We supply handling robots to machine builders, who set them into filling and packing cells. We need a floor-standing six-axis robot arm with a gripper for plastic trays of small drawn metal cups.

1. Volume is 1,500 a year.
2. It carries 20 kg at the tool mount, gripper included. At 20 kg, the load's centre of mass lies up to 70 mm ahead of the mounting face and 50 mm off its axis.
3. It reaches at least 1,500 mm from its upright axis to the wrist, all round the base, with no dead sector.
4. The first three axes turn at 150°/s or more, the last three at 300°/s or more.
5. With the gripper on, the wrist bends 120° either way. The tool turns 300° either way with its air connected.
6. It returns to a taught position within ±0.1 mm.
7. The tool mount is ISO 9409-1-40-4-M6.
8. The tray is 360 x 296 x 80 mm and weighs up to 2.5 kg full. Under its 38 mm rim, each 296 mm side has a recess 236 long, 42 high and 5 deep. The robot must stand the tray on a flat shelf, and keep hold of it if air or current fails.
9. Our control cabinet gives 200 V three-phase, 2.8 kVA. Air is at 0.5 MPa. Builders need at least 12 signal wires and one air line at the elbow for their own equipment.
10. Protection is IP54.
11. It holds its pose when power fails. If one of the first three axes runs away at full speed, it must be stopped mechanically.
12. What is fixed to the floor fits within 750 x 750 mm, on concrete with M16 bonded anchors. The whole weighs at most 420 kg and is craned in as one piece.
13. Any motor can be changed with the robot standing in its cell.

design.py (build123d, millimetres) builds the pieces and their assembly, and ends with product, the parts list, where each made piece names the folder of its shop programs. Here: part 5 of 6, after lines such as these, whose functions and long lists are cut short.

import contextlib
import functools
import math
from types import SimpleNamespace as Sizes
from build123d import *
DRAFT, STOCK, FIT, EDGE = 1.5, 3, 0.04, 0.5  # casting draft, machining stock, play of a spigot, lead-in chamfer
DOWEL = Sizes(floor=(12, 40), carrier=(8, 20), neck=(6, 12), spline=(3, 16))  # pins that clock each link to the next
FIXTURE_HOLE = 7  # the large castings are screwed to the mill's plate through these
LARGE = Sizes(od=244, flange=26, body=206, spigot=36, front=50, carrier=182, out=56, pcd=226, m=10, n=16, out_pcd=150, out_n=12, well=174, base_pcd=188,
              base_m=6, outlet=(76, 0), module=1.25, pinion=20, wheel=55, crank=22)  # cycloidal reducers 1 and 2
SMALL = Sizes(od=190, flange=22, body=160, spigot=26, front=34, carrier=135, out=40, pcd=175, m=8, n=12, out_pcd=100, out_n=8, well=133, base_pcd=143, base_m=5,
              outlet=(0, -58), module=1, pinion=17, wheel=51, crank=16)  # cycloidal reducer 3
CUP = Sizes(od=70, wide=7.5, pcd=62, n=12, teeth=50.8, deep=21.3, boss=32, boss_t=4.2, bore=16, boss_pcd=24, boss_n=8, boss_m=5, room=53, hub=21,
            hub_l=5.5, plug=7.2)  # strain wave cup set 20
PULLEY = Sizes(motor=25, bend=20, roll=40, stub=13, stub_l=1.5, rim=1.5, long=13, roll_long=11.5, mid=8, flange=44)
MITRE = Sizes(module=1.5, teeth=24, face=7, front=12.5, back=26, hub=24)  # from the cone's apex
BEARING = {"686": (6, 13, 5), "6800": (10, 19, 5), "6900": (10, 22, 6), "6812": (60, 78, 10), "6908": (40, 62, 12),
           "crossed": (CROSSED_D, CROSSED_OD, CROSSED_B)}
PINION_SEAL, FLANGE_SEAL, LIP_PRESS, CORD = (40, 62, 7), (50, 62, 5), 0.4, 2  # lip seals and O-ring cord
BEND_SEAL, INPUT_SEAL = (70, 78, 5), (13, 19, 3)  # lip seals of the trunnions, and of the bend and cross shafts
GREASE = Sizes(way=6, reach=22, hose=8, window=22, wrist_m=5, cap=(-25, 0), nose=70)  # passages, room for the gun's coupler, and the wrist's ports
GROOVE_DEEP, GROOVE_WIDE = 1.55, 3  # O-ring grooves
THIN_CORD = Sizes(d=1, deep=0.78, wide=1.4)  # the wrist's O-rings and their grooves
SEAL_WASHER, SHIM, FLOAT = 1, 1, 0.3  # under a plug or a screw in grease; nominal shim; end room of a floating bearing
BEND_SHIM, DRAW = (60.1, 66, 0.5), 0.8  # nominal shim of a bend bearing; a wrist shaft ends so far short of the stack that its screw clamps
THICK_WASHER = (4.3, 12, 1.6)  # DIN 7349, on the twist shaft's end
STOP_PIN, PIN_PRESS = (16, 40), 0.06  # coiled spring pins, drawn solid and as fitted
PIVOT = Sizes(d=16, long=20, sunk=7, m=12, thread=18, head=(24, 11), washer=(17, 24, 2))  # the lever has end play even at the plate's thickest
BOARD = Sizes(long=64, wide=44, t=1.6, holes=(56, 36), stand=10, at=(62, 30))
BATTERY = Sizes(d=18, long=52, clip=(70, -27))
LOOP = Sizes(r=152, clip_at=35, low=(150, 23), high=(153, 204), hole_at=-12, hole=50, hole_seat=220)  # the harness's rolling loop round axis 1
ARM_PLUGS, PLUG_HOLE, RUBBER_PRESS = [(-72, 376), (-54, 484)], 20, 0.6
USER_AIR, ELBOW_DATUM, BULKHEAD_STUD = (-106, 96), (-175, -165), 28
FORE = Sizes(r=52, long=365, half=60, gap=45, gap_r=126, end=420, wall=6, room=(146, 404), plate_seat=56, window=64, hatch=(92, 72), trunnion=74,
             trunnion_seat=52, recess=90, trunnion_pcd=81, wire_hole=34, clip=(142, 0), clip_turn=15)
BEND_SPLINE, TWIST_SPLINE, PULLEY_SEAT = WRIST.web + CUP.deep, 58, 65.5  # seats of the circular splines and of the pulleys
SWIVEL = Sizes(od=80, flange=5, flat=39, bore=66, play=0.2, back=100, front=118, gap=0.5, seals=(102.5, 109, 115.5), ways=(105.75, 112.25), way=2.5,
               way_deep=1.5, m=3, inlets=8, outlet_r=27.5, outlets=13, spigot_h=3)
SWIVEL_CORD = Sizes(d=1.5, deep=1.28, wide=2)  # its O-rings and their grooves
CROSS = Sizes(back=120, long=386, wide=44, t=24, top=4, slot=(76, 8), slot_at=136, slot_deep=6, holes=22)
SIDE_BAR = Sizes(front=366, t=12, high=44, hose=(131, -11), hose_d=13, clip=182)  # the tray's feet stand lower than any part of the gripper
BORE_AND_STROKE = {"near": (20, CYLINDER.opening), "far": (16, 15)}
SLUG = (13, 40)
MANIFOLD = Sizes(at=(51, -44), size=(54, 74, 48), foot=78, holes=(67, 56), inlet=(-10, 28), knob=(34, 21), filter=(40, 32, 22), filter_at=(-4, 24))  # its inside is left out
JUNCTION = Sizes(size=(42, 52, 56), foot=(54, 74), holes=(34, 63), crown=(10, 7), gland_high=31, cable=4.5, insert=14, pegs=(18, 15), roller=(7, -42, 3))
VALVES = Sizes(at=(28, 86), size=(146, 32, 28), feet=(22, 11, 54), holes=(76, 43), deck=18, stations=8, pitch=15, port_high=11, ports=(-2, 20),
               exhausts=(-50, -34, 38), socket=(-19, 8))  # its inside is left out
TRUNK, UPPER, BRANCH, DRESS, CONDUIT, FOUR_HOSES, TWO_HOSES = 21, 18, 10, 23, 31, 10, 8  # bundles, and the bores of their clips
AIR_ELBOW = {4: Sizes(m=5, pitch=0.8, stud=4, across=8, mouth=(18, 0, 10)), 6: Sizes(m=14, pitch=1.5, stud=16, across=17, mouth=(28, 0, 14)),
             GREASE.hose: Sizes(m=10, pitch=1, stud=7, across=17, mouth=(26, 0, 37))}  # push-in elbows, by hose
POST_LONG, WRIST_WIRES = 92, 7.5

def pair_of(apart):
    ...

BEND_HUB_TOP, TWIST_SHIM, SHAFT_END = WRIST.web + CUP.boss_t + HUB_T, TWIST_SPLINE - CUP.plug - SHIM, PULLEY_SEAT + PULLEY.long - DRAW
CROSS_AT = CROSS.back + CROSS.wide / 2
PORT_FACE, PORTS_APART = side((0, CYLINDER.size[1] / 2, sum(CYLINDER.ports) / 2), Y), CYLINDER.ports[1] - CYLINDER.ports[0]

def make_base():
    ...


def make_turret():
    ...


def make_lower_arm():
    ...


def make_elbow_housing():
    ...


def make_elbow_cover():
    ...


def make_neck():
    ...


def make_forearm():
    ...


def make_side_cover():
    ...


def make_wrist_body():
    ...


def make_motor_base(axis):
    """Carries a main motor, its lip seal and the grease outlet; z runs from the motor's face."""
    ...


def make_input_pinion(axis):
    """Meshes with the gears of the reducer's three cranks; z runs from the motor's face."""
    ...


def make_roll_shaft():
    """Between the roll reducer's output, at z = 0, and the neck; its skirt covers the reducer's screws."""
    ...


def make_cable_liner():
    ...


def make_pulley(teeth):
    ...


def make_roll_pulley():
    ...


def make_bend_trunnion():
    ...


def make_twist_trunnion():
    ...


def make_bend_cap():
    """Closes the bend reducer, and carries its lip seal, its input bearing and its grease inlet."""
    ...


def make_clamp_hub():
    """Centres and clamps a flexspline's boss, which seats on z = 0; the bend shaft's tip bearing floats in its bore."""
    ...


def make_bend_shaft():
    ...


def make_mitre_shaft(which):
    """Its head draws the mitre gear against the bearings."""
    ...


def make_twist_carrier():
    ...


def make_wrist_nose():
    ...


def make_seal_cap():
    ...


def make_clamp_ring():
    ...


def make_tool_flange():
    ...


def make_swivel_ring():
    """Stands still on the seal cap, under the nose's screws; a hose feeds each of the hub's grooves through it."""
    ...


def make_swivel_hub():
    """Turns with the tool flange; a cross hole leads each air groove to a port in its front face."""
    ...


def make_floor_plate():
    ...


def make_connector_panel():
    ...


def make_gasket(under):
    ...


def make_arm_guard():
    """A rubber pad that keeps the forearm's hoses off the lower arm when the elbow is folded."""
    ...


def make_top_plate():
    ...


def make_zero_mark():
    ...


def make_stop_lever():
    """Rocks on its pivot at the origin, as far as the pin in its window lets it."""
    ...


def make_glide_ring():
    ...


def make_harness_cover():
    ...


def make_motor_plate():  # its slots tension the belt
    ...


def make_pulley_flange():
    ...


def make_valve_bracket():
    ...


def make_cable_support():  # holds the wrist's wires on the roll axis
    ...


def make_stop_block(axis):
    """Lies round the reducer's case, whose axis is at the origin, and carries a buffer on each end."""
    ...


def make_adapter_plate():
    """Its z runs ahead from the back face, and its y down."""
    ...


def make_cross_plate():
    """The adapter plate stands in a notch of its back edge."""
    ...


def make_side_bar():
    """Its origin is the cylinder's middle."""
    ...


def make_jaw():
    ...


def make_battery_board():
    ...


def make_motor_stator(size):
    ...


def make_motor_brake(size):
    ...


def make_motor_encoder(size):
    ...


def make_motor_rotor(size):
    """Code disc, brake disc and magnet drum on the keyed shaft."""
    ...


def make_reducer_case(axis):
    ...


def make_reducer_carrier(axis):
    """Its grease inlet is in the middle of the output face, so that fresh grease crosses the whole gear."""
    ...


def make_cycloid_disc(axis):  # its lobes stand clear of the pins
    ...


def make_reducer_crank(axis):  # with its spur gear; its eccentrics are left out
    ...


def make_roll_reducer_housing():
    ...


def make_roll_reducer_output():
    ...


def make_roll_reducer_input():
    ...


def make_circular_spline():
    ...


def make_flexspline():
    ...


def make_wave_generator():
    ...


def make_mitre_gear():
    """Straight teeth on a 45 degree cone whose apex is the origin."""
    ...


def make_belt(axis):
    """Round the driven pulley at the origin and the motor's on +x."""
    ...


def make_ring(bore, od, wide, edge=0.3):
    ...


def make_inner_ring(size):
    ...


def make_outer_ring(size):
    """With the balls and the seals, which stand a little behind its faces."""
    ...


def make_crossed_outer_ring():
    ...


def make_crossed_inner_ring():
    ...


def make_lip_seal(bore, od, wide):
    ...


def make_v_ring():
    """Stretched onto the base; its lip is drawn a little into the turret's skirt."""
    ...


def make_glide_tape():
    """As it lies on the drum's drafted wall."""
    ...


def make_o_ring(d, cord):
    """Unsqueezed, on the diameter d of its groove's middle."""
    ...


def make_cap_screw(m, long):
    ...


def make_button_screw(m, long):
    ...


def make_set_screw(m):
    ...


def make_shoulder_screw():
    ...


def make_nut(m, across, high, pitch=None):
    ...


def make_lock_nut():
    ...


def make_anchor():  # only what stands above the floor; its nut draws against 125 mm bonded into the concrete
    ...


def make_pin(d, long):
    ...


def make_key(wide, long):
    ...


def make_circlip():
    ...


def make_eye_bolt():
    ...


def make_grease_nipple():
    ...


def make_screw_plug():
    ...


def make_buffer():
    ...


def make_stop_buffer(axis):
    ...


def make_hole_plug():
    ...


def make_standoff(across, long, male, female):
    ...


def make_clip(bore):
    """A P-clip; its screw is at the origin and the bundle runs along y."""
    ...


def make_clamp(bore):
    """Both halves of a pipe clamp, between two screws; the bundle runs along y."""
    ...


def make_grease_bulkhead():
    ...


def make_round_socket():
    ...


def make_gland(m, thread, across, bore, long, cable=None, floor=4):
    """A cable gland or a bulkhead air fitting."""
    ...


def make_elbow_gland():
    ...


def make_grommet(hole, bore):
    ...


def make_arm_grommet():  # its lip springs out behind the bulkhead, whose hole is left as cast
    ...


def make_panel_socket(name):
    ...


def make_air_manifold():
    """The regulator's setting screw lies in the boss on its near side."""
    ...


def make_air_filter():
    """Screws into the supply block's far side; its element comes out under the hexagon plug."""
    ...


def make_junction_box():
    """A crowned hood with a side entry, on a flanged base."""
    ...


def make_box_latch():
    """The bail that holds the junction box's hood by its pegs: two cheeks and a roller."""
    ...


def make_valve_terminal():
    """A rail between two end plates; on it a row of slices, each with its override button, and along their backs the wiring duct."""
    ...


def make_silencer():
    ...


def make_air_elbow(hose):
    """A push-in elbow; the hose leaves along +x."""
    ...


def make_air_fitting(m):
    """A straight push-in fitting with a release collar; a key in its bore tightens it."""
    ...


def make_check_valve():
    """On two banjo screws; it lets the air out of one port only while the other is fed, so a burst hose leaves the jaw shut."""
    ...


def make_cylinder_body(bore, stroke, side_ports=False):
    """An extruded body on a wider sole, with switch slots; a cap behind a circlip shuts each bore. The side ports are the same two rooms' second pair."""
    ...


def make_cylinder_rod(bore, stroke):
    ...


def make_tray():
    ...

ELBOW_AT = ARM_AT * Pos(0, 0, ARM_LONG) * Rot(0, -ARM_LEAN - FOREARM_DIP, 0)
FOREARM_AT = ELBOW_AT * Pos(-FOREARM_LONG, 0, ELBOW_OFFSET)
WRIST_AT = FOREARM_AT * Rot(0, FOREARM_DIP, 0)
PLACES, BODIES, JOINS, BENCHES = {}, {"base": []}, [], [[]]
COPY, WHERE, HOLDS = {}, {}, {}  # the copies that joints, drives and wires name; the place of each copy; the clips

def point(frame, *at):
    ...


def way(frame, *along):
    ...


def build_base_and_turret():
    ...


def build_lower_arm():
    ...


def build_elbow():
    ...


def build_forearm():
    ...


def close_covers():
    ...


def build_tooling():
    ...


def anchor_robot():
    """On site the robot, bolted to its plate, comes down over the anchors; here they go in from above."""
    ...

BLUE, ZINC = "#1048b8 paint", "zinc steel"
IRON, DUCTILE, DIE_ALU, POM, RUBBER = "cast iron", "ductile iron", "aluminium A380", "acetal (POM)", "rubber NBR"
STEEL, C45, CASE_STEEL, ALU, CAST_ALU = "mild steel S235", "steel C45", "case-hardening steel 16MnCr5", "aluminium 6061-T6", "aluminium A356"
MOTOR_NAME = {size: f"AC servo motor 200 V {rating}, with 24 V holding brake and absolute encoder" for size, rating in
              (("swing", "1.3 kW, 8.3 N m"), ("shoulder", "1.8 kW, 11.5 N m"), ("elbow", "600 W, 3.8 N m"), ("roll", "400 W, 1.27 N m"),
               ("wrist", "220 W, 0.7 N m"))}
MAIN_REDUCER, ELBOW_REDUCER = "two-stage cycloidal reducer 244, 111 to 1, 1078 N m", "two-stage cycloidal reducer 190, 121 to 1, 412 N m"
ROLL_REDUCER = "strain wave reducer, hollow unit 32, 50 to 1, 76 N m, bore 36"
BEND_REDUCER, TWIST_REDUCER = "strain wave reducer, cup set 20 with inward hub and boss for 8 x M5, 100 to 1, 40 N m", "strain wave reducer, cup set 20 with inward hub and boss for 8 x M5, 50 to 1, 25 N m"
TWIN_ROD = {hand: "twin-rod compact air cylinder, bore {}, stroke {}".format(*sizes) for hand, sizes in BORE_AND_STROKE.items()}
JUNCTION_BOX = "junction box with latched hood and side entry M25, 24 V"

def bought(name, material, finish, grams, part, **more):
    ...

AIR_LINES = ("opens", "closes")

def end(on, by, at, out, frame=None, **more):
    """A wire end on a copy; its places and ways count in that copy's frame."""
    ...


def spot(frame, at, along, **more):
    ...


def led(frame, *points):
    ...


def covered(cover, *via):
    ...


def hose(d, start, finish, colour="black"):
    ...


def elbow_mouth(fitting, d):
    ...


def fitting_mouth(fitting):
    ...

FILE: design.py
def gripper_hoses():
    """From the valve to the swivel's ring: the conduit takes up the roll, and the loop round the wrist the bend."""
    fore, ends, cables = FOREARM_AT, {}, []
    for job, valve, port, colour in zip(AIR_LINES, COPY["valve ports"], COPY["ring ports"], ("black", "grey")):
        ends[f"valve {job}"], ends[f"ring {job}"] = elbow_mouth(valve, 4), fitting_mouth(port)
        cables.append(hose(4, f"valve {job}", f"ring {job}", colour))
    holds = {**{name: HOLDS[name] for name in ("dress elbow", "dress forearm")}, "valves": spot(ELBOW_AT, (-89, -42, 244), (-1, 0, -0.1)),
             "ring": spot(WRIST_AT, (-96, -97, -12), (-0.65, 0.75, 0.65))}
    runs = [*[[f"valve {job}", 96 + 22 * k, "valves"] for k, job in enumerate(AIR_LINES)], covered("ties", "valves", 99, "dress elbow"),
            covered("conduit 17", "dress elbow", 620, *led(fore, (506, -48, 109), (441, -62, 160), (383, -66, 205), (293, -50, 197), (236, -24, 138), (202, 6, 82)),
                    "dress forearm"),
            covered("ties", "dress forearm", 380, *led(fore, (90, -25, 80), (85, -100, 72), (62, -155, 36), (4, -170, 21), (-60, -145, 33)), "ring"),
            *[["ring", 49 + k, f"ring {job}"] for k, job in enumerate(AIR_LINES)]]
    return {"name": "Gripper hoses", "ends": ends, "holds": holds, "runs": runs, "cables": cables}


def jaw_hoses():
    """From the swivel's hub to the near cylinder, and from its side ports on to the far one."""
    wrist, ends, cables, (reach, _, high) = WRIST_AT, {}, [], AIR_ELBOW[4].mouth
    for job, hub, link, (y, _) in zip(AIR_LINES, COPY["hub ports"], COPY["side ports"], pair_of(PORTS_APART)):
        ends[f"hub {job}"], ends[f"link {job}"] = fitting_mouth(hub), fitting_mouth(link)
        for hand, sign in (("near", -1), ("far", 1)):
            ends[f"{hand} {job}"] = end(COPY[f"{hand} valve"], "fitting", (reach, sign * y, high), (1, 0, 0))
        cables += [hose(4, f"hub {job}", f"near {job}"), hose(4, f"link {job}", f"far {job}", "grey")]
    holds = {**{name: HOLDS[name] for name in ("near bar", "far bar")},
             **{f"under {hand}": spot(wrist, (-CROSS_AT - 5, y, CROSS.top - CROSS.t - d / 2), (0, 1, 0), tie="Cross plate-1")
                for hand, y, d in (("near", -126, FOUR_HOSES), ("far", 126, TWO_HOSES))}}
    runs = [*[[f"hub {job}", 140 + 15 * k, "under near"] for k, job in enumerate(AIR_LINES)], ["under near", 256, *led(wrist, (-158, 0, -33)), "under far"],
            *[[f"under {hand}", 142, *led(wrist, (-SIDE_BAR.hose[0], sign * (CROSS.long + SIDE_BAR.t) / 2, -29)), f"{hand} bar"]
              for hand, sign in (("near", -1), ("far", 1))],
            *[[f"{hand} bar", 106 + 4 * k, f"{hand} {job}"] for hand in ("near", "far") for k, job in enumerate(AIR_LINES)],
            *[["near bar", 70 + 10 * k, *led(wrist, (-222, -220 - 8 * k, -30)), f"link {job}"] for k, job in enumerate(AIR_LINES)]]
    return {"name": "Jaw hoses", "ends": ends, "holds": holds, "runs": runs, "cables": cables}


def valve_feeds():
    """Air from the arm's outlet through the regulator to the valves, and 24 V from the cell through the junction box."""
    j, v, m = JUNCTION, VALVES, MANIFOLD
    single = lambda name, a, b, run, cable: {"name": name, "ends": {"a": a, "b": b}, "holds": {}, "runs": [run], "cables": [cable]}
    cores = [[net, str(k), str(k), colour, 0.05] for k, (net, colour) in enumerate((("OPEN", "brown"), ("0V", "blue"), ("SPARE", "black")), 1)]
    cable = {"kind": "3x0.25 robot cable", "d": j.cable, "from": "a", "to": "b", "cores": cores}
    cell = {"by": "open", "body": "elbow", "at": point(ELBOW_AT, 30, -350, 324), "out": way(ELBOW_AT, 0, 1, 0)}
    return [single("Supply hose", elbow_mouth("Supply elbow-1", 6), elbow_mouth("Supply elbow-2", 6),
                   ["a", 212, *led(ELBOW_AT, (-28, -200, 160), (15, -190, 212)), "b"], hose(6, "a", "b")),
            single("Valve hose", end("Air manifold-1", "fitting", (m.size[0] / 2, 18, 16), (1, 0, 0)),
                   end("Valve terminal-1", "fitting", (v.size[0] / 2, 0, v.port_high), (1, 0, 0)), ["a", 170, "b"], hose(6, "a", "b")),
            single("Cell cable", end("Box gland-1", "mould", (0, 0, j.insert), (0, 0, 1)), cell, covered("conduit 23", "a", 202, "b"), cable),
            single("Valve cable", end("Junction box-1", "mould", (0, j.size[1] / 2, 34), (0, 1, 0)),
                   end("Valve terminal-1", "M8 3", (*v.socket, v.size[2]), (0, 0, 1), row=(1, 0, 0)), ["a", 140, "b"], cable)]


if __name__ == "__main__":
    build_base_and_turret()
    build_lower_arm()
    build_elbow()
    build_forearm()
    close_covers()
    build_tooling()
    anchor_robot()
    assembly = Compound(children=[
        PLACES["Floor plate"][0] * make_floor_plate(),  # Floor plate-1
        PLACES["Base"][0] * make_base(),  # Base-1
        PLACES["Turret"][0] * make_turret(),  # Turret-1
        PLACES["Lower arm"][0] * make_lower_arm(),  # Lower arm-1
        PLACES["Elbow housing"][0] * make_elbow_housing(),  # Elbow housing-1
        PLACES["Elbow cover"][0] * make_elbow_cover(),  # Elbow cover-1
        PLACES["Neck"][0] * make_neck(),  # Neck-1
        PLACES["Forearm"][0] * make_forearm(),  # Forearm-1
        PLACES["Wrist body"][0] * make_wrist_body(),  # Wrist body-1
        *[at * make_side_cover() for at in PLACES["Side cover"]],  # Side cover
        PLACES["Swing motor base"][0] * make_motor_base("swing"),  # Swing motor base-1
        PLACES["Elbow motor base"][0] * make_motor_base("elbow"),  # Elbow motor base-1
        PLACES["Input pinion"][0] * make_input_pinion("swing"),  # Input pinion-1
        PLACES["Elbow pinion"][0] * make_input_pinion("elbow"),  # Elbow pinion-1
        PLACES["Shoulder pinion"][0] * make_input_pinion("shoulder"),  # Shoulder pinion-1
        PLACES["Roll shaft"][0] * make_roll_shaft(),  # Roll shaft-1
        PLACES["Cable liner"][0] * make_cable_liner(),  # Cable liner-1
        *[at * make_pulley(PULLEY.motor) for at in PLACES["Pulley 25T"]],  # Pulley 25T
        PLACES["Pulley 20T"][0] * make_pulley(PULLEY.bend),  # Pulley 20T-1
        PLACES["Roll pulley"][0] * make_roll_pulley(),  # Roll pulley-1
        PLACES["Bend trunnion"][0] * make_bend_trunnion(),  # Bend trunnion-1
        PLACES["Twist trunnion"][0] * make_twist_trunnion(),  # Twist trunnion-1
        PLACES["Bend cap"][0] * make_bend_cap(),  # Bend cap-1
        *[at * make_clamp_hub() for at in PLACES["Clamp hub"]],  # Clamp hub
        PLACES["Bend shaft"][0] * make_bend_shaft(),  # Bend shaft-1
        PLACES["Cross shaft"][0] * make_mitre_shaft("cross"),  # Cross shaft-1
        PLACES["Twist shaft"][0] * make_mitre_shaft("twist"),  # Twist shaft-1
        PLACES["Twist carrier"][0] * make_twist_carrier(),  # Twist carrier-1
        PLACES["Wrist nose"][0] * make_wrist_nose(),  # Wrist nose-1
        PLACES["Seal cap"][0] * make_seal_cap(),  # Seal cap-1
        PLACES["Clamp ring"][0] * make_clamp_ring(),  # Clamp ring-1
        PLACES["Tool flange"][0] * make_tool_flange(),  # Tool flange-1
        PLACES["Swivel ring"][0] * make_swivel_ring(),  # Swivel ring-1
        PLACES["Swivel hub"][0] * make_swivel_hub(),  # Swivel hub-1
        PLACES["Connector panel"][0] * make_connector_panel(),  # Connector panel-1
        PLACES["Top plate"][0] * make_top_plate(),  # Top plate-1
        *[at * make_zero_mark() for at in PLACES["Zero mark"]],  # Zero mark
        PLACES["Stop lever"][0] * make_stop_lever(),  # Stop lever-1
        PLACES["Stop block"][0] * make_stop_block("shoulder"),  # Stop block-1
        PLACES["Elbow stop block"][0] * make_stop_block("elbow"),  # Elbow stop block-1
        PLACES["Glide ring"][0] * make_glide_ring(),  # Glide ring-1
        PLACES["Harness cover"][0] * make_harness_cover(),  # Harness cover-1
        *[at * make_motor_plate() for at in PLACES["Motor plate"]],  # Motor plate
        *[at * make_pulley_flange() for at in PLACES["Pulley flange"]],  # Pulley flange
        PLACES["Valve bracket"][0] * make_valve_bracket(),  # Valve bracket-1
        PLACES["Cable support"][0] * make_cable_support(),  # Cable support-1
        PLACES["Adapter plate"][0] * make_adapter_plate(),  # Adapter plate-1
        PLACES["Cross plate"][0] * make_cross_plate(),  # Cross plate-1
        *[at * make_side_bar() for at in PLACES["Side bar"]],  # Side bar
        *[at * make_jaw() for at in PLACES["Jaw"]],  # Jaw
        PLACES["Panel gasket"][0] * make_gasket("panel"),  # Panel gasket-1
        PLACES["Elbow gasket"][0] * make_gasket("elbow cover"),  # Elbow gasket-1
        PLACES["Arm guard"][0] * make_arm_guard(),  # Arm guard-1
        PLACES["Battery board"][0] * make_battery_board(),  # Battery board-1
        PLACES["Swing motor stator"][0] * make_motor_stator("swing"),  # Swing motor stator-1
        PLACES["Swing motor rotor"][0] * make_motor_rotor("swing"),  # Swing motor rotor-1
        PLACES["Swing motor brake"][0] * make_motor_brake("swing"),  # Swing motor brake-1
        PLACES["Swing motor encoder"][0] * make_motor_encoder("swing"),  # Swing motor encoder-1
        PLACES["Shoulder motor stator"][0] * make_motor_stator("shoulder"),  # Shoulder motor stator-1
        PLACES["Shoulder motor rotor"][0] * make_motor_rotor("shoulder"),  # Shoulder motor rotor-1
        PLACES["Shoulder motor brake"][0] * make_motor_brake("shoulder"),  # Shoulder motor brake-1
        PLACES["Shoulder motor encoder"][0] * make_motor_encoder("shoulder"),  # Shoulder motor encoder-1
        PLACES["Elbow motor stator"][0] * make_motor_stator("elbow"),  # Elbow motor stator-1
        PLACES["Elbow motor rotor"][0] * make_motor_rotor("elbow"),  # Elbow motor rotor-1
        PLACES["Elbow motor brake"][0] * make_motor_brake("elbow"),  # Elbow motor brake-1
        PLACES["Elbow motor encoder"][0] * make_motor_encoder("elbow"),  # Elbow motor encoder-1
        PLACES["Roll motor stator"][0] * make_motor_stator("roll"),  # Roll motor stator-1
        PLACES["Roll motor rotor"][0] * make_motor_rotor("roll"),  # Roll motor rotor-1
        PLACES["Roll motor brake"][0] * make_motor_brake("roll"),  # Roll motor brake-1
        PLACES["Roll motor encoder"][0] * make_motor_encoder("roll"),  # Roll motor encoder-1
        *[at * make_motor_stator("wrist") for at in PLACES["Wrist motor stator"]],  # Wrist motor stator
        *[at * make_motor_rotor("wrist") for at in PLACES["Wrist motor rotor"]],  # Wrist motor rotor
        *[at * make_motor_brake("wrist") for at in PLACES["Wrist motor brake"]],  # Wrist motor brake
        *[at * make_motor_encoder("wrist") for at in PLACES["Wrist motor encoder"]],  # Wrist motor encoder
        *[at * make_reducer_case("swing") for at in PLACES["Main reducer case"]],  # Main reducer case
        *[at * make_reducer_carrier("swing") for at in PLACES["Main reducer carrier"]],  # Main reducer carrier
        *[at * make_reducer_crank("swing") for at in PLACES["Main reducer crank"]],  # Main reducer crank
        *[at * make_cycloid_disc("swing") for at in PLACES["Main reducer disc"]],  # Main reducer disc
        *[at * make_ring(LARGE.carrier + FIT, LARGE.carrier + 14, 12) for at in PLACES["Main reducer bearing"]],  # Main reducer bearing
        *[at * make_lip_seal(LARGE.carrier, LARGE.carrier + 14, 7) for at in PLACES["Main reducer seal"]],  # Main reducer seal
        PLACES["Elbow reducer case"][0] * make_reducer_case("elbow"),  # Elbow reducer case-1
        PLACES["Elbow reducer carrier"][0] * make_reducer_carrier("elbow"),  # Elbow reducer carrier-1
        *[at * make_reducer_crank("elbow") for at in PLACES["Elbow reducer crank"]],  # Elbow reducer crank
        *[at * make_cycloid_disc("elbow") for at in PLACES["Elbow reducer disc"]],  # Elbow reducer disc
        *[at * make_ring(SMALL.carrier + FIT, SMALL.carrier + 14, 12) for at in PLACES["Elbow reducer bearing"]],  # Elbow reducer bearing
        PLACES["Elbow reducer seal"][0] * make_lip_seal(SMALL.carrier, SMALL.carrier + 14, 7),  # Elbow reducer seal-1
        PLACES["Roll reducer housing"][0] * make_roll_reducer_housing(),  # Roll reducer housing-1
        PLACES["Roll reducer output"][0] * make_roll_reducer_output(),  # Roll reducer output-1
        PLACES["Roll reducer input"][0] * make_roll_reducer_input(),  # Roll reducer input-1
        PLACES["Bend circular spline"][0] * make_circular_spline(),  # Bend circular spline-1
        PLACES["Bend flexspline"][0] * make_flexspline(),  # Bend flexspline-1
        PLACES["Bend wave generator"][0] * make_wave_generator(),  # Bend wave generator-1
        PLACES["Twist circular spline"][0] * make_circular_spline(),  # Twist circular spline-1
        PLACES["Twist flexspline"][0] * make_flexspline(),  # Twist flexspline-1
        PLACES["Twist wave generator"][0] * make_wave_generator(),  # Twist wave generator-1
        *[at * make_mitre_gear() for at in PLACES["Mitre gear"]],  # Mitre gear
        PLACES["Roll belt"][0] * make_belt("roll"),  # Roll belt-1
        PLACES["Bend belt"][0] * make_belt("bend"),  # Bend belt-1
        PLACES["Twist belt"][0] * make_belt("twist"),  # Twist belt-1
        PLACES["Bearing 686 outer ring"][0] * make_outer_ring("686"),  # Bearing 686 outer ring-1
        PLACES["Bearing 686 inner ring"][0] * make_inner_ring("686"),  # Bearing 686 inner ring-1
        PLACES["Bearing 6800 outer ring"][0] * make_outer_ring("6800"),  # Bearing 6800 outer ring-1
        PLACES["Bearing 6800 inner ring"][0] * make_inner_ring("6800"),  # Bearing 6800 inner ring-1
        *[at * make_outer_ring("6900") for at in PLACES["Bearing 6900 outer ring"]],  # Bearing 6900 outer ring
        *[at * make_inner_ring("6900") for at in PLACES["Bearing 6900 inner ring"]],  # Bearing 6900 inner ring
        *[at * make_outer_ring("6812") for at in PLACES["Bearing 6812 outer ring"]],  # Bearing 6812 outer ring
        *[at * make_inner_ring("6812") for at in PLACES["Bearing 6812 inner ring"]],  # Bearing 6812 inner ring
        PLACES["Bearing 6908 outer ring"][0] * make_outer_ring("6908"),  # Bearing 6908 outer ring-1
        PLACES["Bearing 6908 inner ring"][0] * make_inner_ring("6908"),  # Bearing 6908 inner ring-1
        PLACES["Crossed roller outer ring"][0] * make_crossed_outer_ring(),  # Crossed roller outer ring-1
        PLACES["Crossed roller inner ring"][0] * make_crossed_inner_ring(),  # Crossed roller inner ring-1
        *[at * make_lip_seal(*PINION_SEAL) for at in PLACES["Pinion seal"]],  # Pinion seal
        PLACES["Flange seal"][0] * make_lip_seal(*FLANGE_SEAL),  # Flange seal-1
        *[at * make_lip_seal(*BEND_SEAL) for at in PLACES["Bend seal"]],  # Bend seal
        *[at * make_lip_seal(*INPUT_SEAL) for at in PLACES["Input seal"]],  # Input seal
        PLACES["V-ring"][0] * make_v_ring(),  # V-ring-1
        PLACES["Glide tape"][0] * make_glide_tape(),  # Glide tape-1
        *[at * make_o_ring(LARGE.body - GROOVE_DEEP, CORD) for at in PLACES["Main O-ring"]],  # Main O-ring
        *[at * make_o_ring(SMALL.body - GROOVE_DEEP, CORD) for at in PLACES["Elbow O-ring"]],  # Elbow O-ring
        PLACES["Nose O-ring"][0] * make_o_ring(CUP.od - THIN_CORD.deep, THIN_CORD.d),  # Nose O-ring-1
        PLACES["Cap O-ring"][0] * make_o_ring(BEARING["crossed"][1] + THIN_CORD.wide, THIN_CORD.d),  # Cap O-ring-1
        *[at * make_o_ring(SWIVEL.bore - SWIVEL_CORD.deep, SWIVEL_CORD.d) for at in PLACES["Swivel O-ring"]],  # Swivel O-ring
        *[at * make_ring(5.7, 10, SEAL_WASHER, 0) for at in PLACES["Bonded seal M5"]],  # Bonded seal M5
        *[at * make_ring(6.7, 11, SEAL_WASHER, 0) for at in PLACES["Bonded seal M6"]],  # Bonded seal M6
        *[at * make_ring(10.2, 14, SEAL_WASHER, 0) for at in PLACES["Sealing ring"]],  # Sealing ring
        *[at * make_lock_nut() for at in PLACES["Lock nut M4"]],  # Lock nut M4
        PLACES["Cross spacer"][0] * make_ring(10.1, 13, PULLEY_SEAT - MITRE.back - 12),  # Cross spacer-1
        PLACES["Twist spacer"][0] * make_ring(10.1, 13, TWIST_SHIM - MITRE.back - 12),  # Twist spacer-1
        *[at * make_ring(10.1, 14, SHIM, 0) for at in PLACES["Shim"]],  # Shim
        *[at * make_ring(*BEND_SHIM, 0) for at in PLACES["Bend shim"]],  # Bend shim
        PLACES["Large washer"][0] * make_ring(*THICK_WASHER, 0),  # Large washer-1
        PLACES["Lever washer"][0] * make_ring(*PIVOT.washer, 0),  # Lever washer-1
        PLACES["Circlip"][0] * make_circlip(),  # Circlip-1
        *[at * make_key(6, 20) for at in PLACES["Key 6x20"]],  # Key 6x20
        *[at * make_key(3, 8) for at in PLACES["Key 3x8"]],  # Key 3x8
        *[at * make_anchor() for at in PLACES["Anchor"]],  # Anchor
        *[at * make_ring(17, 30, 3, 0) for at in PLACES["Washer M16"]],  # Washer M16
        *[at * make_nut(16, 24, 14.8) for at in PLACES["Nut M16"]],  # Nut M16
        *[at * make_pin(*DOWEL.neck) for at in PLACES["Dowel"]],  # Dowel
        *[at * make_pin(*DOWEL.spline) for at in PLACES["Dowel 3x16"]],  # Dowel 3x16
        *[at * make_pin(*DOWEL.carrier) for at in PLACES["Dowel 8x20"]],  # Dowel 8x20
        *[at * make_pin(*DOWEL.floor) for at in PLACES["Dowel 12x40"]],  # Dowel 12x40
        *[at * make_pin(STOP_PIN[0] + PIN_PRESS, STOP_PIN[1]) for at in PLACES["Stop pin"]],  # Stop pin
        PLACES["Shoulder screw"][0] * make_shoulder_screw(),  # Shoulder screw-1
        *[at * make_eye_bolt() for at in PLACES["Lifting eye"]],  # Lifting eye
        *[at * make_grease_nipple() for at in PLACES["Grease nipple"]],  # Grease nipple
        PLACES["Grease elbow"][0] * make_air_elbow(GREASE.hose),  # Grease elbow-1
        PLACES["Grease bulkhead"][0] * make_grease_bulkhead(),  # Grease bulkhead-1
        *[at * make_set_screw(GREASE.wrist_m) for at in PLACES["Port plug"]],  # Port plug
        *[at * make_screw_plug() for at in PLACES["Screw plug"]],  # Screw plug
        PLACES["Buffer"][0] * make_buffer(),  # Buffer-1
        *[at * make_stop_buffer("shoulder") for at in PLACES["Shoulder buffer"]],  # Shoulder buffer
        *[at * make_stop_buffer("elbow") for at in PLACES["Elbow buffer"]],  # Elbow buffer
        *[at * make_hole_plug() for at in PLACES["Hole plug"]],  # Hole plug
        *[at * make_standoff(17, POST_LONG, 8, 6) for at in PLACES["Clip post"]],  # Clip post
        *[at * make_standoff(5.5, BOARD.stand, 3, 3) for at in PLACES["Board standoff"]],  # Board standoff
        PLACES["Clip 8"][0] * make_clip(8),  # Clip 8-1
        *[at * make_clip(10) for at in PLACES["Clip 10"]],  # Clip 10
        *[at * make_clip(18) for at in PLACES["Clip 18"]],  # Clip 18
        PLACES["Clip 31"][0] * make_clip(CONDUIT),  # Clip 31-1
        *[at * make_clamp(TRUNK) for at in PLACES["Clamp 21"]],  # Clamp 21
        *[at * make_clamp(DRESS) for at in PLACES["Clamp 23"]],  # Clamp 23
        *[at * make_clamp(CONDUIT) for at in PLACES["Clamp 31"]],  # Clamp 31
        PLACES["Conduit gland"][0] * make_gland(25, 11, 36, CONDUIT, 24),  # Conduit gland-1
        PLACES["Box gland"][0] * make_gland(25, 11, 36, CONDUIT, 24, JUNCTION.cable, JUNCTION.insert),  # Box gland-1
        PLACES["Elbow gland"][0] * make_elbow_gland(),  # Elbow gland-1
        PLACES["User socket"][0] * make_round_socket(),  # User socket-1
        *[at * make_gland(14, BULKHEAD_STUD, 17, 6, 18) for at in PLACES["Air bulkhead"]],  # Air bulkhead
        *[at * make_nut(14, 17, 4, 1.5) for at in PLACES["Bulkhead nut"]],  # Bulkhead nut
        PLACES["Deck grommet"][0] * make_grommet(LOOP.hole, TRUNK),  # Deck grommet-1
        *[at * make_pin(FIXTURE_HOLE + RUBBER_PRESS, 12) for at in PLACES["Deck plug"]],  # Deck plug
        PLACES["Grommet"][0] * make_grommet(FORE.wire_hole, WRIST_WIRES),  # Grommet-1
        *[at * make_arm_grommet() for at in PLACES["Arm grommet"]],  # Arm grommet
        PLACES["Panel socket"][0] * make_panel_socket("Panel socket"),  # Panel socket-1
        PLACES["Signal socket"][0] * make_panel_socket("Signal socket"),  # Signal socket-1
        PLACES["Battery"][0] * make_pin(BATTERY.d, BATTERY.long),  # Battery-1
        PLACES["Air manifold"][0] * make_air_manifold(),  # Air manifold-1
        PLACES["Junction box"][0] * make_junction_box(),  # Junction box-1
        PLACES["Air filter"][0] * make_air_filter(),  # Air filter-1
        PLACES["Box latch"][0] * make_box_latch(),  # Box latch-1
        PLACES["Valve terminal"][0] * make_valve_terminal(),  # Valve terminal-1
        *[at * make_air_elbow(4) for at in PLACES["Air elbow"]],  # Air elbow
        *[at * make_air_fitting(5) for at in PLACES["Air fitting"]],  # Air fitting
        *[at * make_air_fitting(SWIVEL.m) for at in PLACES["Swivel fitting"]],  # Swivel fitting

        *[at * make_silencer() for at in PLACES["Silencer"]],  # Silencer
        *[at * make_air_elbow(6) for at in PLACES["Supply elbow"]],  # Supply elbow
        *[at * make_check_valve() for at in PLACES["Check valve"]],  # Check valve
        PLACES["Cylinder body"][0] * make_cylinder_body(*BORE_AND_STROKE["near"], True),  # Cylinder body-1
        PLACES["Far cylinder body"][0] * make_cylinder_body(*BORE_AND_STROKE["far"]),  # Far cylinder body-1
        *[at * make_cylinder_rod(*BORE_AND_STROKE["near"]) for at in PLACES["Cylinder rod"]],  # Cylinder rod
        *[at * make_cylinder_rod(*BORE_AND_STROKE["far"]) for at in PLACES["Far cylinder rod"]],  # Far cylinder rod
        PLACES["Tray"][0] * make_tray(),  # Tray-1
        *[at * make_pin(*SLUG) for at in PLACES["Slug"]],  # Slug
        *[at * make_button_screw(4, 8) for at in PLACES["Button screw M4x8"]],  # Button screw M4x8
        PLACES["Button screw M8x12"][0] * make_button_screw(8, 12),  # Button screw M8x12-1
        *[at * make_cap_screw(3, 6) for at in PLACES["Screw M3x6"]],  # Screw M3x6
        *[at * make_cap_screw(3, 16) for at in PLACES["Screw M3x16"]],  # Screw M3x16
        *[at * make_cap_screw(4, 6) for at in PLACES["Screw M4x6"]],  # Screw M4x6
        *[at * make_cap_screw(4, 10) for at in PLACES["Screw M4x10"]],  # Screw M4x10
        *[at * make_cap_screw(4, 12) for at in PLACES["Screw M4x12"]],  # Screw M4x12
        *[at * make_cap_screw(4, 16) for at in PLACES["Screw M4x16"]],  # Screw M4x16
        *[at * make_cap_screw(4, 45) for at in PLACES["Screw M4x45"]],  # Screw M4x45
        PLACES["Screw M5x5"][0] * make_cap_screw(5, 5),  # Screw M5x5-1
        *[at * make_cap_screw(5, 12) for at in PLACES["Screw M5x12"]],  # Screw M5x12
        *[at * make_cap_screw(5, 16) for at in PLACES["Screw M5x16"]],  # Screw M5x16
        *[at * make_cap_screw(5, 20) for at in PLACES["Screw M5x20"]],  # Screw M5x20
        *[at * make_cap_screw(5, 25) for at in PLACES["Screw M5x25"]],  # Screw M5x25
        *[at * make_cap_screw(5, 35) for at in PLACES["Screw M5x35"]],  # Screw M5x35
        PLACES["Screw M6x10"][0] * make_cap_screw(6, 10),  # Screw M6x10-1
        *[at * make_cap_screw(6, 12) for at in PLACES["Screw M6x12"]],  # Screw M6x12
        *[at * make_cap_screw(6, 20) for at in PLACES["Screw M6x20"]],  # Screw M6x20
        *[at * make_cap_screw(6, 25) for at in PLACES["Screw M6x25"]],  # Screw M6x25
        *[at * make_cap_screw(6, 30) for at in PLACES["Screw M6x30"]],  # Screw M6x30
        *[at * make_cap_screw(6, 35) for at in PLACES["Screw M6x35"]],  # Screw M6x35
        *[at * make_cap_screw(6, 45) for at in PLACES["Screw M6x45"]],  # Screw M6x45
        *[at * make_cap_screw(6, 50) for at in PLACES["Screw M6x50"]],  # Screw M6x50
        *[at * make_cap_screw(8, 25) for at in PLACES["Screw M8x25"]],  # Screw M8x25
        *[at * make_cap_screw(8, 40) for at in PLACES["Screw M8x40"]],  # Screw M8x40
        *[at * make_cap_screw(8, 50) for at in PLACES["Screw M8x50"]],  # Screw M8x50
        *[at * make_cap_screw(10, 45) for at in PLACES["Screw M10x45"]],  # Screw M10x45
        *[at * make_cap_screw(12, 30) for at in PLACES["Screw M12x30"]],  # Screw M12x30
        *[at * make_cap_screw(12, 40) for at in PLACES["Screw M12x40"]],  # Screw M12x40
        *[at * make_cap_screw(12, 60) for at in PLACES["Screw M12x60"]],  # Screw M12x60
        *[at * make_cap_screw(16, 50) for at in PLACES["Screw M16x50"]],  # Screw M16x50
    ])

    product = {
        "name": "Six-axis handling robot, 20 kg, with tray gripper",
        "yearly": 1500,
        "pieces": {
            "Floor plate": {"folder": "floor_plate", "material": STEEL, "finish": "#2b2620 paint"},
            "Base": {"folder": "base", "material": IRON, "finish": BLUE},
            "Turret": {"folder": "turret", "material": DUCTILE, "finish": BLUE},
            "Lower arm": {"folder": "lower_arm", "material": DUCTILE, "finish": BLUE},
            "Elbow housing": {"folder": "elbow_housing", "material": CAST_ALU, "finish": BLUE},
            "Elbow cover": {"folder": "elbow_cover", "material": CAST_ALU, "finish": BLUE},
            "Neck": {"folder": "neck", "material": CAST_ALU, "finish": BLUE},
            "Forearm": {"folder": "forearm", "material": CAST_ALU, "finish": BLUE},
            "Wrist body": {"folder": "wrist_body", "material": CAST_ALU, "finish": BLUE},
            "Side cover": {"folder": "side_cover", "material": DIE_ALU, "finish": BLUE},
            "Swing motor base": {"folder": "swing_motor_base", "material": ALU, "finish": "aluminium"},
            "Elbow motor base": {"folder": "elbow_motor_base", "material": ALU, "finish": "aluminium"},
            "Input pinion": {"folder": "input_pinion", "material": CASE_STEEL, "finish": "bright steel"},
            "Shoulder pinion": {"folder": "shoulder_pinion", "material": CASE_STEEL, "finish": "bright steel"},
            "Elbow pinion": {"folder": "elbow_pinion", "material": CASE_STEEL, "finish": "bright steel"},
            "Roll shaft": {"folder": "roll_shaft", "material": C45, "finish": BLUE},
            "Cable liner": {"folder": "cable_liner", "material": POM, "finish": "white plastic"},
            "Pulley 25T": {"folder": "pulley_25t", "material": ALU, "finish": "anodised aluminium"},
            "Pulley 20T": {"folder": "pulley_20t", "material": ALU, "finish": "anodised aluminium"},
            "Roll pulley": {"folder": "roll_pulley", "material": ALU, "finish": "anodised aluminium"},
            "Bend trunnion": {"folder": "bend_trunnion", "material": C45, "finish": "blackened steel"},
            "Twist trunnion": {"folder": "twist_trunnion", "material": C45, "finish": "blackened steel"},
            "Bend cap": {"folder": "bend_cap", "material": ALU, "finish": "aluminium"},
            "Clamp hub": {"folder": "clamp_hub", "material": C45, "finish": "blackened steel"},
            "Bend shaft": {"folder": "bend_shaft", "material": C45, "finish": "blackened steel"},
            "Cross shaft": {"folder": "cross_shaft", "material": C45, "finish": "blackened steel"},
            "Twist shaft": {"folder": "twist_shaft", "material": C45, "finish": "blackened steel"},
            "Twist carrier": {"folder": "twist_carrier", "material": ALU, "finish": "aluminium"},
            "Wrist nose": {"folder": "wrist_nose", "material": ALU, "finish": BLUE},
            "Seal cap": {"folder": "seal_cap", "material": ALU, "finish": BLUE},
            "Clamp ring": {"folder": "clamp_ring", "material": C45, "finish": "blackened steel"},
            "Tool flange": {"folder": "tool_flange", "material": C45, "finish": "blackened steel"},
            "Swivel ring": {"folder": "swivel_ring", "material": ALU, "finish": "anodised aluminium"},
            "Swivel hub": {"folder": "swivel_hub", "material": ALU, "finish": "anodised aluminium"},
            "Connector panel": {"folder": "connector_panel", "material": STEEL, "finish": BLUE},
            "Top plate": {"folder": "top_plate", "material": STEEL, "finish": BLUE},
            "Zero mark": {"folder": "zero_mark", "material": STEEL, "finish": ZINC},
            "Stop lever": {"folder": "stop_lever", "material": STEEL, "finish": ZINC},
            "Stop block": {"folder": "stop_block", "material": C45, "finish": "blackened steel"},
            "Elbow stop block": {"folder": "elbow_stop_block", "material": C45, "finish": "blackened steel"},
            "Glide ring": {"folder": "glide_ring", "material": POM, "finish": "white plastic"},
            "Harness cover": {"folder": "harness_cover", "material": STEEL, "finish": BLUE},
            "Motor plate": {"folder": "motor_plate", "material": STEEL, "finish": ZINC},
            "Pulley flange": {"folder": "pulley_flange", "material": STEEL, "finish": ZINC},
            "Valve bracket": {"folder": "valve_bracket", "material": STEEL, "finish": "black paint"},
            "Cable support": {"folder": "cable_support", "material": STEEL, "finish": ZINC},
            "Adapter plate": {"folder": "adapter_plate", "material": ALU, "finish": "anodised aluminium"},
            "Cross plate": {"folder": "cross_plate", "material": ALU, "finish": "anodised aluminium"},
            "Side bar": {"folder": "side_bar", "material": ALU, "finish": "anodised aluminium"},
            "Jaw": {"folder": "jaw", "material": ALU, "finish": "anodised aluminium"},
            "Panel gasket": {"folder": "panel_gasket", "material": RUBBER, "finish": "black rubber"},
            "Elbow gasket": {"folder": "elbow_gasket", "material": RUBBER, "finish": "black rubber"},
            "Arm guard": {"folder": "arm_guard", "material": RUBBER, "finish": "black rubber"},
            "Battery board": {"folder": "battery_board", "material": "FR4", "finish": "green solder mask"},
            "Swing motor stator": bought(MOTOR_NAME["swing"], "steel", "black paint", 5000, make_motor_stator("swing")),
            "Swing motor rotor": bought(MOTOR_NAME["swing"], "steel", "bright steel", 1800, make_motor_rotor("swing")),
            "Swing motor brake": bought(MOTOR_NAME["swing"], "steel", "black paint", 1800, make_motor_brake("swing")),
            "Swing motor encoder": bought(MOTOR_NAME["swing"], "aluminium", "black paint", 400, make_motor_encoder("swing")),
            "Shoulder motor stator": bought(MOTOR_NAME["shoulder"], "steel", "black paint", 7000, make_motor_stator("shoulder")),
            "Shoulder motor rotor": bought(MOTOR_NAME["shoulder"], "steel", "bright steel", 3000, make_motor_rotor("shoulder")),
            "Shoulder motor brake": bought(MOTOR_NAME["shoulder"], "steel", "black paint", 2600, make_motor_brake("shoulder")),
            "Shoulder motor encoder": bought(MOTOR_NAME["shoulder"], "aluminium", "black paint", 400, make_motor_encoder("shoulder")),
            "Elbow motor stator": bought(MOTOR_NAME["elbow"], "steel", "black paint", 2900, make_motor_stator("elbow")),
            "Elbow motor rotor": bought(MOTOR_NAME["elbow"], "steel", "bright steel", 1100, make_motor_rotor("elbow")),
            "Elbow motor brake": bought(MOTOR_NAME["elbow"], "steel", "black paint", 1000, make_motor_brake("elbow")),
            "Elbow motor encoder": bought(MOTOR_NAME["elbow"], "aluminium", "black paint", 250, make_motor_encoder("elbow")),
            "Roll motor stator": bought(MOTOR_NAME["roll"], "steel", "black paint", 1000, make_motor_stator("roll")),
            "Roll motor rotor": bought(MOTOR_NAME["roll"], "steel", "bright steel", 370, make_motor_rotor("roll")),
            "Roll motor brake": bought(MOTOR_NAME["roll"], "steel", "black paint", 450, make_motor_brake("roll")),
            "Roll motor encoder": bought(MOTOR_NAME["roll"], "aluminium", "black paint", 100, make_motor_encoder("roll")),
            "Wrist motor stator": bought(MOTOR_NAME["wrist"], "steel", "black paint", 700, make_motor_stator("wrist")),
            "Wrist motor rotor": bought(MOTOR_NAME["wrist"], "steel", "bright steel", 250, make_motor_rotor("wrist")),
            "Wrist motor brake": bought(MOTOR_NAME["wrist"], "steel", "black paint", 450, make_motor_brake("wrist")),
            "Wrist motor encoder": bought(MOTOR_NAME["wrist"], "aluminium", "black paint", 100, make_motor_encoder("wrist")),
            "Main reducer case": bought(MAIN_REDUCER, "alloy steel", BLUE, 4900, make_reducer_case("swing")),
            "Main reducer carrier": bought(MAIN_REDUCER, "alloy steel", "grey steel", 6800, make_reducer_carrier("swing")),
            "Main reducer crank": bought(MAIN_REDUCER, "alloy steel", "bright steel", 450, make_reducer_crank("swing")),
            "Main reducer disc": bought(MAIN_REDUCER, "bearing steel", "bright steel", 1700, make_cycloid_disc("swing")),
            "Main reducer bearing": bought(MAIN_REDUCER, "bearing steel", "bright steel", 440, make_ring(LARGE.carrier + FIT, LARGE.carrier + 14, 12)),
            "Main reducer seal": bought(MAIN_REDUCER, "rubber NBR", "black rubber", 70, make_lip_seal(LARGE.carrier, LARGE.carrier + 14, 7)),
            "Elbow reducer case": bought(ELBOW_REDUCER, "alloy steel", BLUE, 3100, make_reducer_case("elbow")),
            "Elbow reducer carrier": bought(ELBOW_REDUCER, "alloy steel", "grey steel", 4200, make_reducer_carrier("elbow")),
            "Elbow reducer crank": bought(ELBOW_REDUCER, "alloy steel", "bright steel", 190, make_reducer_crank("elbow")),
            "Elbow reducer disc": bought(ELBOW_REDUCER, "bearing steel", "bright steel", 410, make_cycloid_disc("elbow")),
            "Elbow reducer bearing": bought(ELBOW_REDUCER, "bearing steel", "bright steel", 280, make_ring(SMALL.carrier + FIT, SMALL.carrier + 14, 12)),
            "Elbow reducer seal": bought(ELBOW_REDUCER, "rubber NBR", "black rubber", 50, make_lip_seal(SMALL.carrier, SMALL.carrier + 14, 7)),
            "Roll reducer housing": bought(ROLL_REDUCER, "alloy steel", "grey steel", 3060, make_roll_reducer_housing()),
            "Roll reducer output": bought(ROLL_REDUCER, "alloy steel", "grey steel", 900, make_roll_reducer_output()),
            "Roll reducer input": bought(ROLL_REDUCER, "alloy steel", "grey steel", 400, make_roll_reducer_input()),
            "Bend circular spline": bought(BEND_REDUCER, "alloy steel", "bright steel", 140, make_circular_spline()),
            "Bend flexspline": bought(BEND_REDUCER, "alloy steel", "bright steel", 56, make_flexspline()),
            "Bend wave generator": bought(BEND_REDUCER, "alloy steel", "bright steel", 84, make_wave_generator()),
            "Twist circular spline": bought(TWIST_REDUCER, "alloy steel", "bright steel", 140, make_circular_spline()),
            "Twist flexspline": bought(TWIST_REDUCER, "alloy steel", "bright steel", 56, make_flexspline()),
            "Twist wave generator": bought(TWIST_REDUCER, "alloy steel", "bright steel", 84, make_wave_generator()),
            "Mitre gear": bought("mitre gear, module 1.5, 24 teeth, hardened, bore 10 with keyway", "alloy steel", "blackened steel", 45, make_mitre_gear()),
            "Roll belt": bought("timing belt round-tooth 5 mm, 9 wide, endless, 375 long, 75 teeth", "rubber", "black rubber", 11, make_belt("roll"),
                                flexible=True),
            "Bend belt": bought("timing belt round-tooth 5 mm, 9 wide, endless, 565 long, 113 teeth", "rubber", "black rubber", 17, make_belt("bend"),
                                flexible=True),
            "Twist belt": bought("timing belt round-tooth 5 mm, 9 wide, endless, 800 long, 160 teeth", "rubber", "black rubber", 24, make_belt("twist"),
                                 flexible=True),
            "Bearing 686 outer ring": {"bought": "BEARING 686"},
            "Bearing 686 inner ring": {"bought": "BEARING 686"},
            "Bearing 6800 outer ring": {"bought": "BEARING 6800"},
            "Bearing 6800 inner ring": {"bought": "BEARING 6800"},
            "Bearing 6900 outer ring": {"bought": "BEARING 6900"},
            "Bearing 6900 inner ring": {"bought": "BEARING 6900"},
            "Bearing 6812 outer ring": bought("thin section bearing 60 x 78 x 10, radial, sealed both sides, 11.4 kN", "bearing steel", "bright steel", 65,
                                              make_outer_ring("6812")),
            "Bearing 6812 inner ring": bought("thin section bearing 60 x 78 x 10, radial, sealed both sides, 11.4 kN", "bearing steel", "bright steel", 40,
                                              make_inner_ring("6812")),
            "Bearing 6908 outer ring": bought("ball bearing 6908, 40 x 62 x 12, sealed both sides, 13.7 kN", "bearing steel", "bright steel", 70,
                                              make_outer_ring("6908")),
            "Bearing 6908 inner ring": bought("ball bearing 6908, 40 x 62 x 12, sealed both sides, 13.7 kN", "bearing steel", "bright steel", 42,
                                              make_inner_ring("6908")),
            "Crossed roller outer ring": bought("crossed roller bearing 40 x 65 x 10, split outer ring, 10.6 kN", "bearing steel", "bright steel", 92.7,
                                                make_crossed_outer_ring()),
            "Crossed roller inner ring": bought("crossed roller bearing 40 x 65 x 10, split outer ring, 10.6 kN", "bearing steel", "bright steel", 67.3,
                                                make_crossed_inner_ring()),
            "Pinion seal": bought("rotary shaft seal 40 x 62 x 7, type A, nbr", "rubber NBR", "black rubber", 25, make_lip_seal(*PINION_SEAL)),
            "Flange seal": bought("rotary shaft seal 50 x 62 x 5, type A, nbr", "rubber NBR", "black rubber", 10, make_lip_seal(*FLANGE_SEAL)),
            "Bend seal": bought("rotary shaft seal 70 x 78 x 5, single lip, nbr", "rubber NBR", "black rubber", 8, make_lip_seal(*BEND_SEAL)),
            "Input seal": bought("rotary shaft seal 13 x 19 x 3, single lip, nbr", "rubber NBR", "black rubber", 0.6, make_lip_seal(*INPUT_SEAL)),
            "V-ring": bought("V-ring axial lip seal 375 L, for shafts of 365 to 390, nbr", "rubber NBR", "black rubber", 45, make_v_ring()),
            "Glide tape": bought("self-adhesive glass cloth glide tape 100 x 0.3, low-friction face, 715 long", "fabric", "#b9a27a plastic", 35, make_glide_tape()),
            "Main O-ring": bought("O-ring 200 x 2, NBR 70", "rubber NBR", "black rubber", 2.5, make_o_ring(LARGE.body - GROOVE_DEEP, CORD)),
            "Elbow O-ring": bought("O-ring 155 x 2, NBR 70", "rubber NBR", "black rubber", 2, make_o_ring(SMALL.body - GROOVE_DEEP, CORD)),
            "Nose O-ring": bought("O-ring 67 x 1, NBR 70", "rubber NBR", "black rubber", 0.2, make_o_ring(CUP.od - THIN_CORD.deep, THIN_CORD.d)),
            "Swivel O-ring": bought("O-ring 63 x 1.5, NBR 70", "rubber NBR", "black rubber", 0.4, make_o_ring(SWIVEL.bore - SWIVEL_CORD.deep, SWIVEL_CORD.d)),
            "Cap O-ring": bought("O-ring 65.5 x 1, NBR 70", "rubber NBR", "black rubber", 0.2,
                                 make_o_ring(BEARING["crossed"][1] + THIN_CORD.wide, THIN_CORD.d)),
            "Bonded seal M5": bought("bonded seal M5, 5.7 x 10 x 1, nitrile, 400 bar", "steel", ZINC, 0.3, make_ring(5.7, 10, SEAL_WASHER, 0)),
            "Bonded seal M6": bought("bonded seal M6, 6.7 x 11 x 1, nitrile, 400 bar", "steel", ZINC, 0.4, make_ring(6.7, 11, SEAL_WASHER, 0)),
            "Sealing ring": bought("flat sealing ring DIN 7603 10 x 14 x 1, copper, for M10", "copper", "copper", 0.6, make_ring(10.2, 14, SEAL_WASHER, 0)),
            "Lock nut M4": {"bought": "ISO10511 M4"},
            "Cross spacer": bought("spacer sleeve 10.1 x 13 x 27.5, hardened and ground", "steel", "bright steel", 11,
                                   make_ring(10.1, 13, PULLEY_SEAT - MITRE.back - 12)),
            "Twist spacer": bought("spacer sleeve 10.1 x 13 x 11.8", "steel", "bright steel", 5, make_ring(10.1, 13, TWIST_SHIM - MITRE.back - 12)),
            "Shim": bought("shim ring 10 x 14 x 1", "steel", "bright steel", 0.6, make_ring(10.1, 14, SHIM, 0)),
            "Bend shim": bought("shim ring 60 x 66 x 0.5", "steel", "bright steel", 2.3, make_ring(*BEND_SHIM, 0)),
            "Large washer": bought("thick washer DIN 7349 M4", "steel", ZINC, 1.2, make_ring(*THICK_WASHER, 0)),
            "Lever washer": bought("shim ring DIN 988 17 x 24 x 2", "steel", "blackened steel", 3.5, make_ring(*PIVOT.washer, 0)),
            "Circlip": bought("external circlip DIN471 10 x 1", "spring steel", "blackened steel", 0.4, make_circlip(), flexible=True),
            "Key 6x20": bought("parallel key DIN6885 A 6 x 6 x 20", "steel C45", "bright steel", 5, make_key(6, 20)),
            "Key 3x8": bought("parallel key DIN6885 A 3 x 3 x 8", "steel C45", "bright steel", 0.5, make_key(3, 8)),
            "Anchor": bought("bonded anchor stud M16", "steel", "blackened steel", 80, make_anchor()),
            "Washer M16": {"bought": "ISO7089 M16", "finish": "blackened steel"},
            "Nut M16": {"bought": "ISO4032 M16", "finish": "blackened steel"},
            "Dowel": {"bought": "ISO2338 6x12"},
            "Dowel 3x16": {"bought": "ISO2338 3x16"},
            "Dowel 8x20": {"bought": "ISO2338 8x20"},
            "Dowel 12x40": {"bought": "ISO2338 12x40"},
            "Stop pin": bought("heavy-duty coiled spring pin ISO 8748 16 x 40", "spring steel", "blackened steel", 48, make_pin(STOP_PIN[0] + PIN_PRESS, STOP_PIN[1])),
            "Shoulder screw": bought("shoulder screw 16 x 20, M12, ISO 7379, 12.9", "alloy steel", "blackened steel", 82, make_shoulder_screw()),
            "Lifting eye": bought("high-tensile eye bolt M8, grade 80, 800 kg along its shank", "alloy steel", "#1c2f55 paint", 47, make_eye_bolt()),
            "Grease nipple": bought("grease nipple M10x1, DIN 71412 A, straight", "steel", ZINC, 6, make_grease_nipple()),
            "Grease elbow": bought("high-pressure push-in elbow M10x1 for 8 mm grease hose, long, swivelling", "brass", "nickel", 70, make_air_elbow(GREASE.hose)),
            "Grease bulkhead": bought("high-pressure bulkhead push-in fitting for 8 mm grease hose, M14 x 1.5, M10x1 inside", "brass", "nickel", 38,
                                      make_grease_bulkhead()),
            "Port plug": {"bought": "ISO4026 M5x5", "finish": "blackened steel"},
            "Screw plug": bought("screw plug DIN908 M10x1, steel, hexagon socket 5", "steel", "blackened steel", 7, make_screw_plug()),
            "Buffer": bought("rubber stop buffer 30 x 32 with M8 stud", "rubber", "black rubber", 45, make_buffer()),
            "Shoulder buffer": bought("solid polyurethane stop buffer 40 x 30, 95 Shore A, with M8 x 10 stud", "rubber", "black rubber", 65, make_stop_buffer("shoulder")),
            "Elbow buffer": bought("solid polyurethane stop buffer 40 x 15, 95 Shore A, with M8 x 10 stud", "rubber", "black rubber", 42, make_stop_buffer("elbow")),
            "Hole plug": bought("domed blanking plug for a 20 mm hole", "rubber", "black rubber", 8, make_hole_plug()),
            "Clip post": bought("hexagon standoff 17 x 92, M8 stud, M6 thread", "steel", "blackened steel", 180, make_standoff(17, POST_LONG, 8, 6)),
            "Board standoff": bought("hexagon standoff M3 x 10, male and female", "brass", "brass", 2, make_standoff(5.5, BOARD.stand, 3, 3)),
            "Clip 8": bought("P-clip 8 mm, polyamide, M6", "PA6", "black plastic", 3, make_clip(8)),
            "Clip 10": bought("P-clip 10 mm, polyamide, M6", "PA6", "black plastic", 3, make_clip(10)),
            "Clip 18": bought("P-clip 18 mm, polyamide, M6", "PA6", "black plastic", 4, make_clip(18)),
            "Clip 31": bought("P-clip 31 mm, polyamide, M6", "PA6", "black plastic", 6, make_clip(CONDUIT)),
            "Clamp 21": bought("split pipe clamp DIN 3015-1, group 3, 21 mm", "PA6", "black plastic", 28, make_clamp(TRUNK)),
            "Clamp 23": bought("split pipe clamp DIN 3015-1, group 3, 23 mm", "PA6", "black plastic", 27, make_clamp(DRESS)),
            "Clamp 31": bought("split pipe clamp DIN 3015-1, group 4, 31 mm", "PA6", "black plastic", 34, make_clamp(CONDUIT)),
            "Conduit gland": bought("conduit gland M25 x 1.5, straight, with sealing ring, IP66", "PA6", "black plastic", 20, make_gland(25, 11, 36, CONDUIT, 24)),
            "Box gland": bought("conduit gland M25 x 1.5, straight, with sealing insert for a 4.5 mm cable", "brass", "nickel", 60,
                                make_gland(25, 11, 36, CONDUIT, 24, JUNCTION.cable, JUNCTION.insert)),
            "Elbow gland": bought("conduit gland M25 x 1.5, swept elbow, swivelling", "PA6", "black plastic", 45, make_elbow_gland()),
            "User socket": bought("circular panel socket, 16 pins, M20 x 1.5", "brass", "nickel", 55, make_round_socket()),
            "Air bulkhead": bought("bulkhead push-in fitting for 6 mm hose, M14 x 1.5", "brass", "nickel", 30, make_gland(14, BULKHEAD_STUD, 17, 6, 18)),
            "Bulkhead nut": bought("panel nut M14 x 1.5", "brass", "nickel", 4, make_nut(14, 17, 4, 1.5)),
            "Deck grommet": bought("split cable grommet for a 50 mm hole", "rubber NBR", "black rubber", 32, make_grommet(LOOP.hole, TRUNK)),
            "Deck plug": bought("rubber bung for a 7 mm hole", "rubber NBR", "black rubber", 0.7, make_pin(FIXTURE_HOLE + RUBBER_PRESS, 12)),
            "Grommet": bought("split cable grommet for a 34 mm hole", "rubber NBR", "black rubber", 15, make_grommet(FORE.wire_hole, WRIST_WIRES)),
            "Arm grommet": bought("split snap-in cable grommet for a 34 mm hole in a 12 mm wall, bore 18", "rubber NBR", "black rubber", 11, make_arm_grommet()),
            "Panel socket": bought("modular heavy-duty panel connector, size 24B, 12 contacts of 40 A, 36 of 10 A and earth, 250 V", "aluminium", "grey paint",
                                   330, make_panel_socket("Panel socket")),
            "Signal socket": bought("heavy-duty panel connector, size 16B, 72 contacts and earth, 250 V", "aluminium", "grey paint", 240,
                                    make_panel_socket("Signal socket")),
            "Battery": bought("lithium battery pack 3.6 V, 3.6 Ah, with leads", "plastic", "white plastic", 30, make_pin(BATTERY.d, BATTERY.long)),
            "Air manifold": bought("air supply block with regulator, 0.5 MPa", "aluminium", "black paint", 480, make_air_manifold()),
            "Air filter": bought("screw-in air filter, 40 micron, M14 x 1.5", "aluminium", "#b9ae96 paint", 70, make_air_filter()),
            "Junction box": bought(JUNCTION_BOX, "aluminium", "grey paint", 170, make_junction_box()),
            "Box latch": bought(JUNCTION_BOX, "steel", ZINC, 28, make_box_latch()),
            "Valve terminal": bought("valve terminal, a 5/2 spring-return solenoid valve 24 V 1 W and seven blank places, M5 ports",
                                     "aluminium", "#b9ae96 paint", 340, make_valve_terminal()),
            "Air elbow": bought("push-in elbow M5 for 4 mm hose, swivelling", "brass", "nickel", 6, make_air_elbow(4)),
            "Air fitting": bought("straight push-in fitting M5 for 4 mm hose, round, hexagon socket 2.5", "brass", "nickel", 4, make_air_fitting(5)),
            "Swivel fitting": bought("straight push-in fitting M3 for 4 mm hose, round, hexagon socket 1.5", "brass", "nickel", 3, make_air_fitting(SWIVEL.m)),
            "Silencer": bought("sintered bronze exhaust silencer M5", "brass", "brass", 7, make_silencer()),
            "Supply elbow": bought("bulkhead push-in elbow M14 x 1.5 for 6 mm hose, swivelling", "brass", "nickel", 35, make_air_elbow(6)),
            "Check valve": bought("double pilot-operated check valve, two M5 banjos, for 4 mm hose", "brass", "nickel", 30, make_check_valve()),
            "Cylinder body": bought(TWIN_ROD["near"], "aluminium", "anodised aluminium", 255, make_cylinder_body(*BORE_AND_STROKE["near"], True)),
            "Far cylinder body": bought(TWIN_ROD["far"], "aluminium", "anodised aluminium", 260, make_cylinder_body(*BORE_AND_STROKE["far"])),
            "Cylinder rod": bought(TWIN_ROD["near"], "stainless steel", "bright steel", 30, make_cylinder_rod(*BORE_AND_STROKE["near"])),
            "Far cylinder rod": bought(TWIN_ROD["far"], "stainless steel", "bright steel", 30, make_cylinder_rod(*BORE_AND_STROKE["far"])),
            "Tray": bought("pocketed tray, 180 places", "PP", "#a9c6cc plastic", 900, make_tray(), prop=True),
            "Slug": bought("drawn metal cup 13 x 40, the work", "steel", "nickel", 8, make_pin(*SLUG), prop=True),
            "Button screw M4x8": {"bought": "ISO7380 M4x8", "finish": ZINC},
            "Button screw M8x12": {"bought": "ISO7380 M8x12", "finish": ZINC},
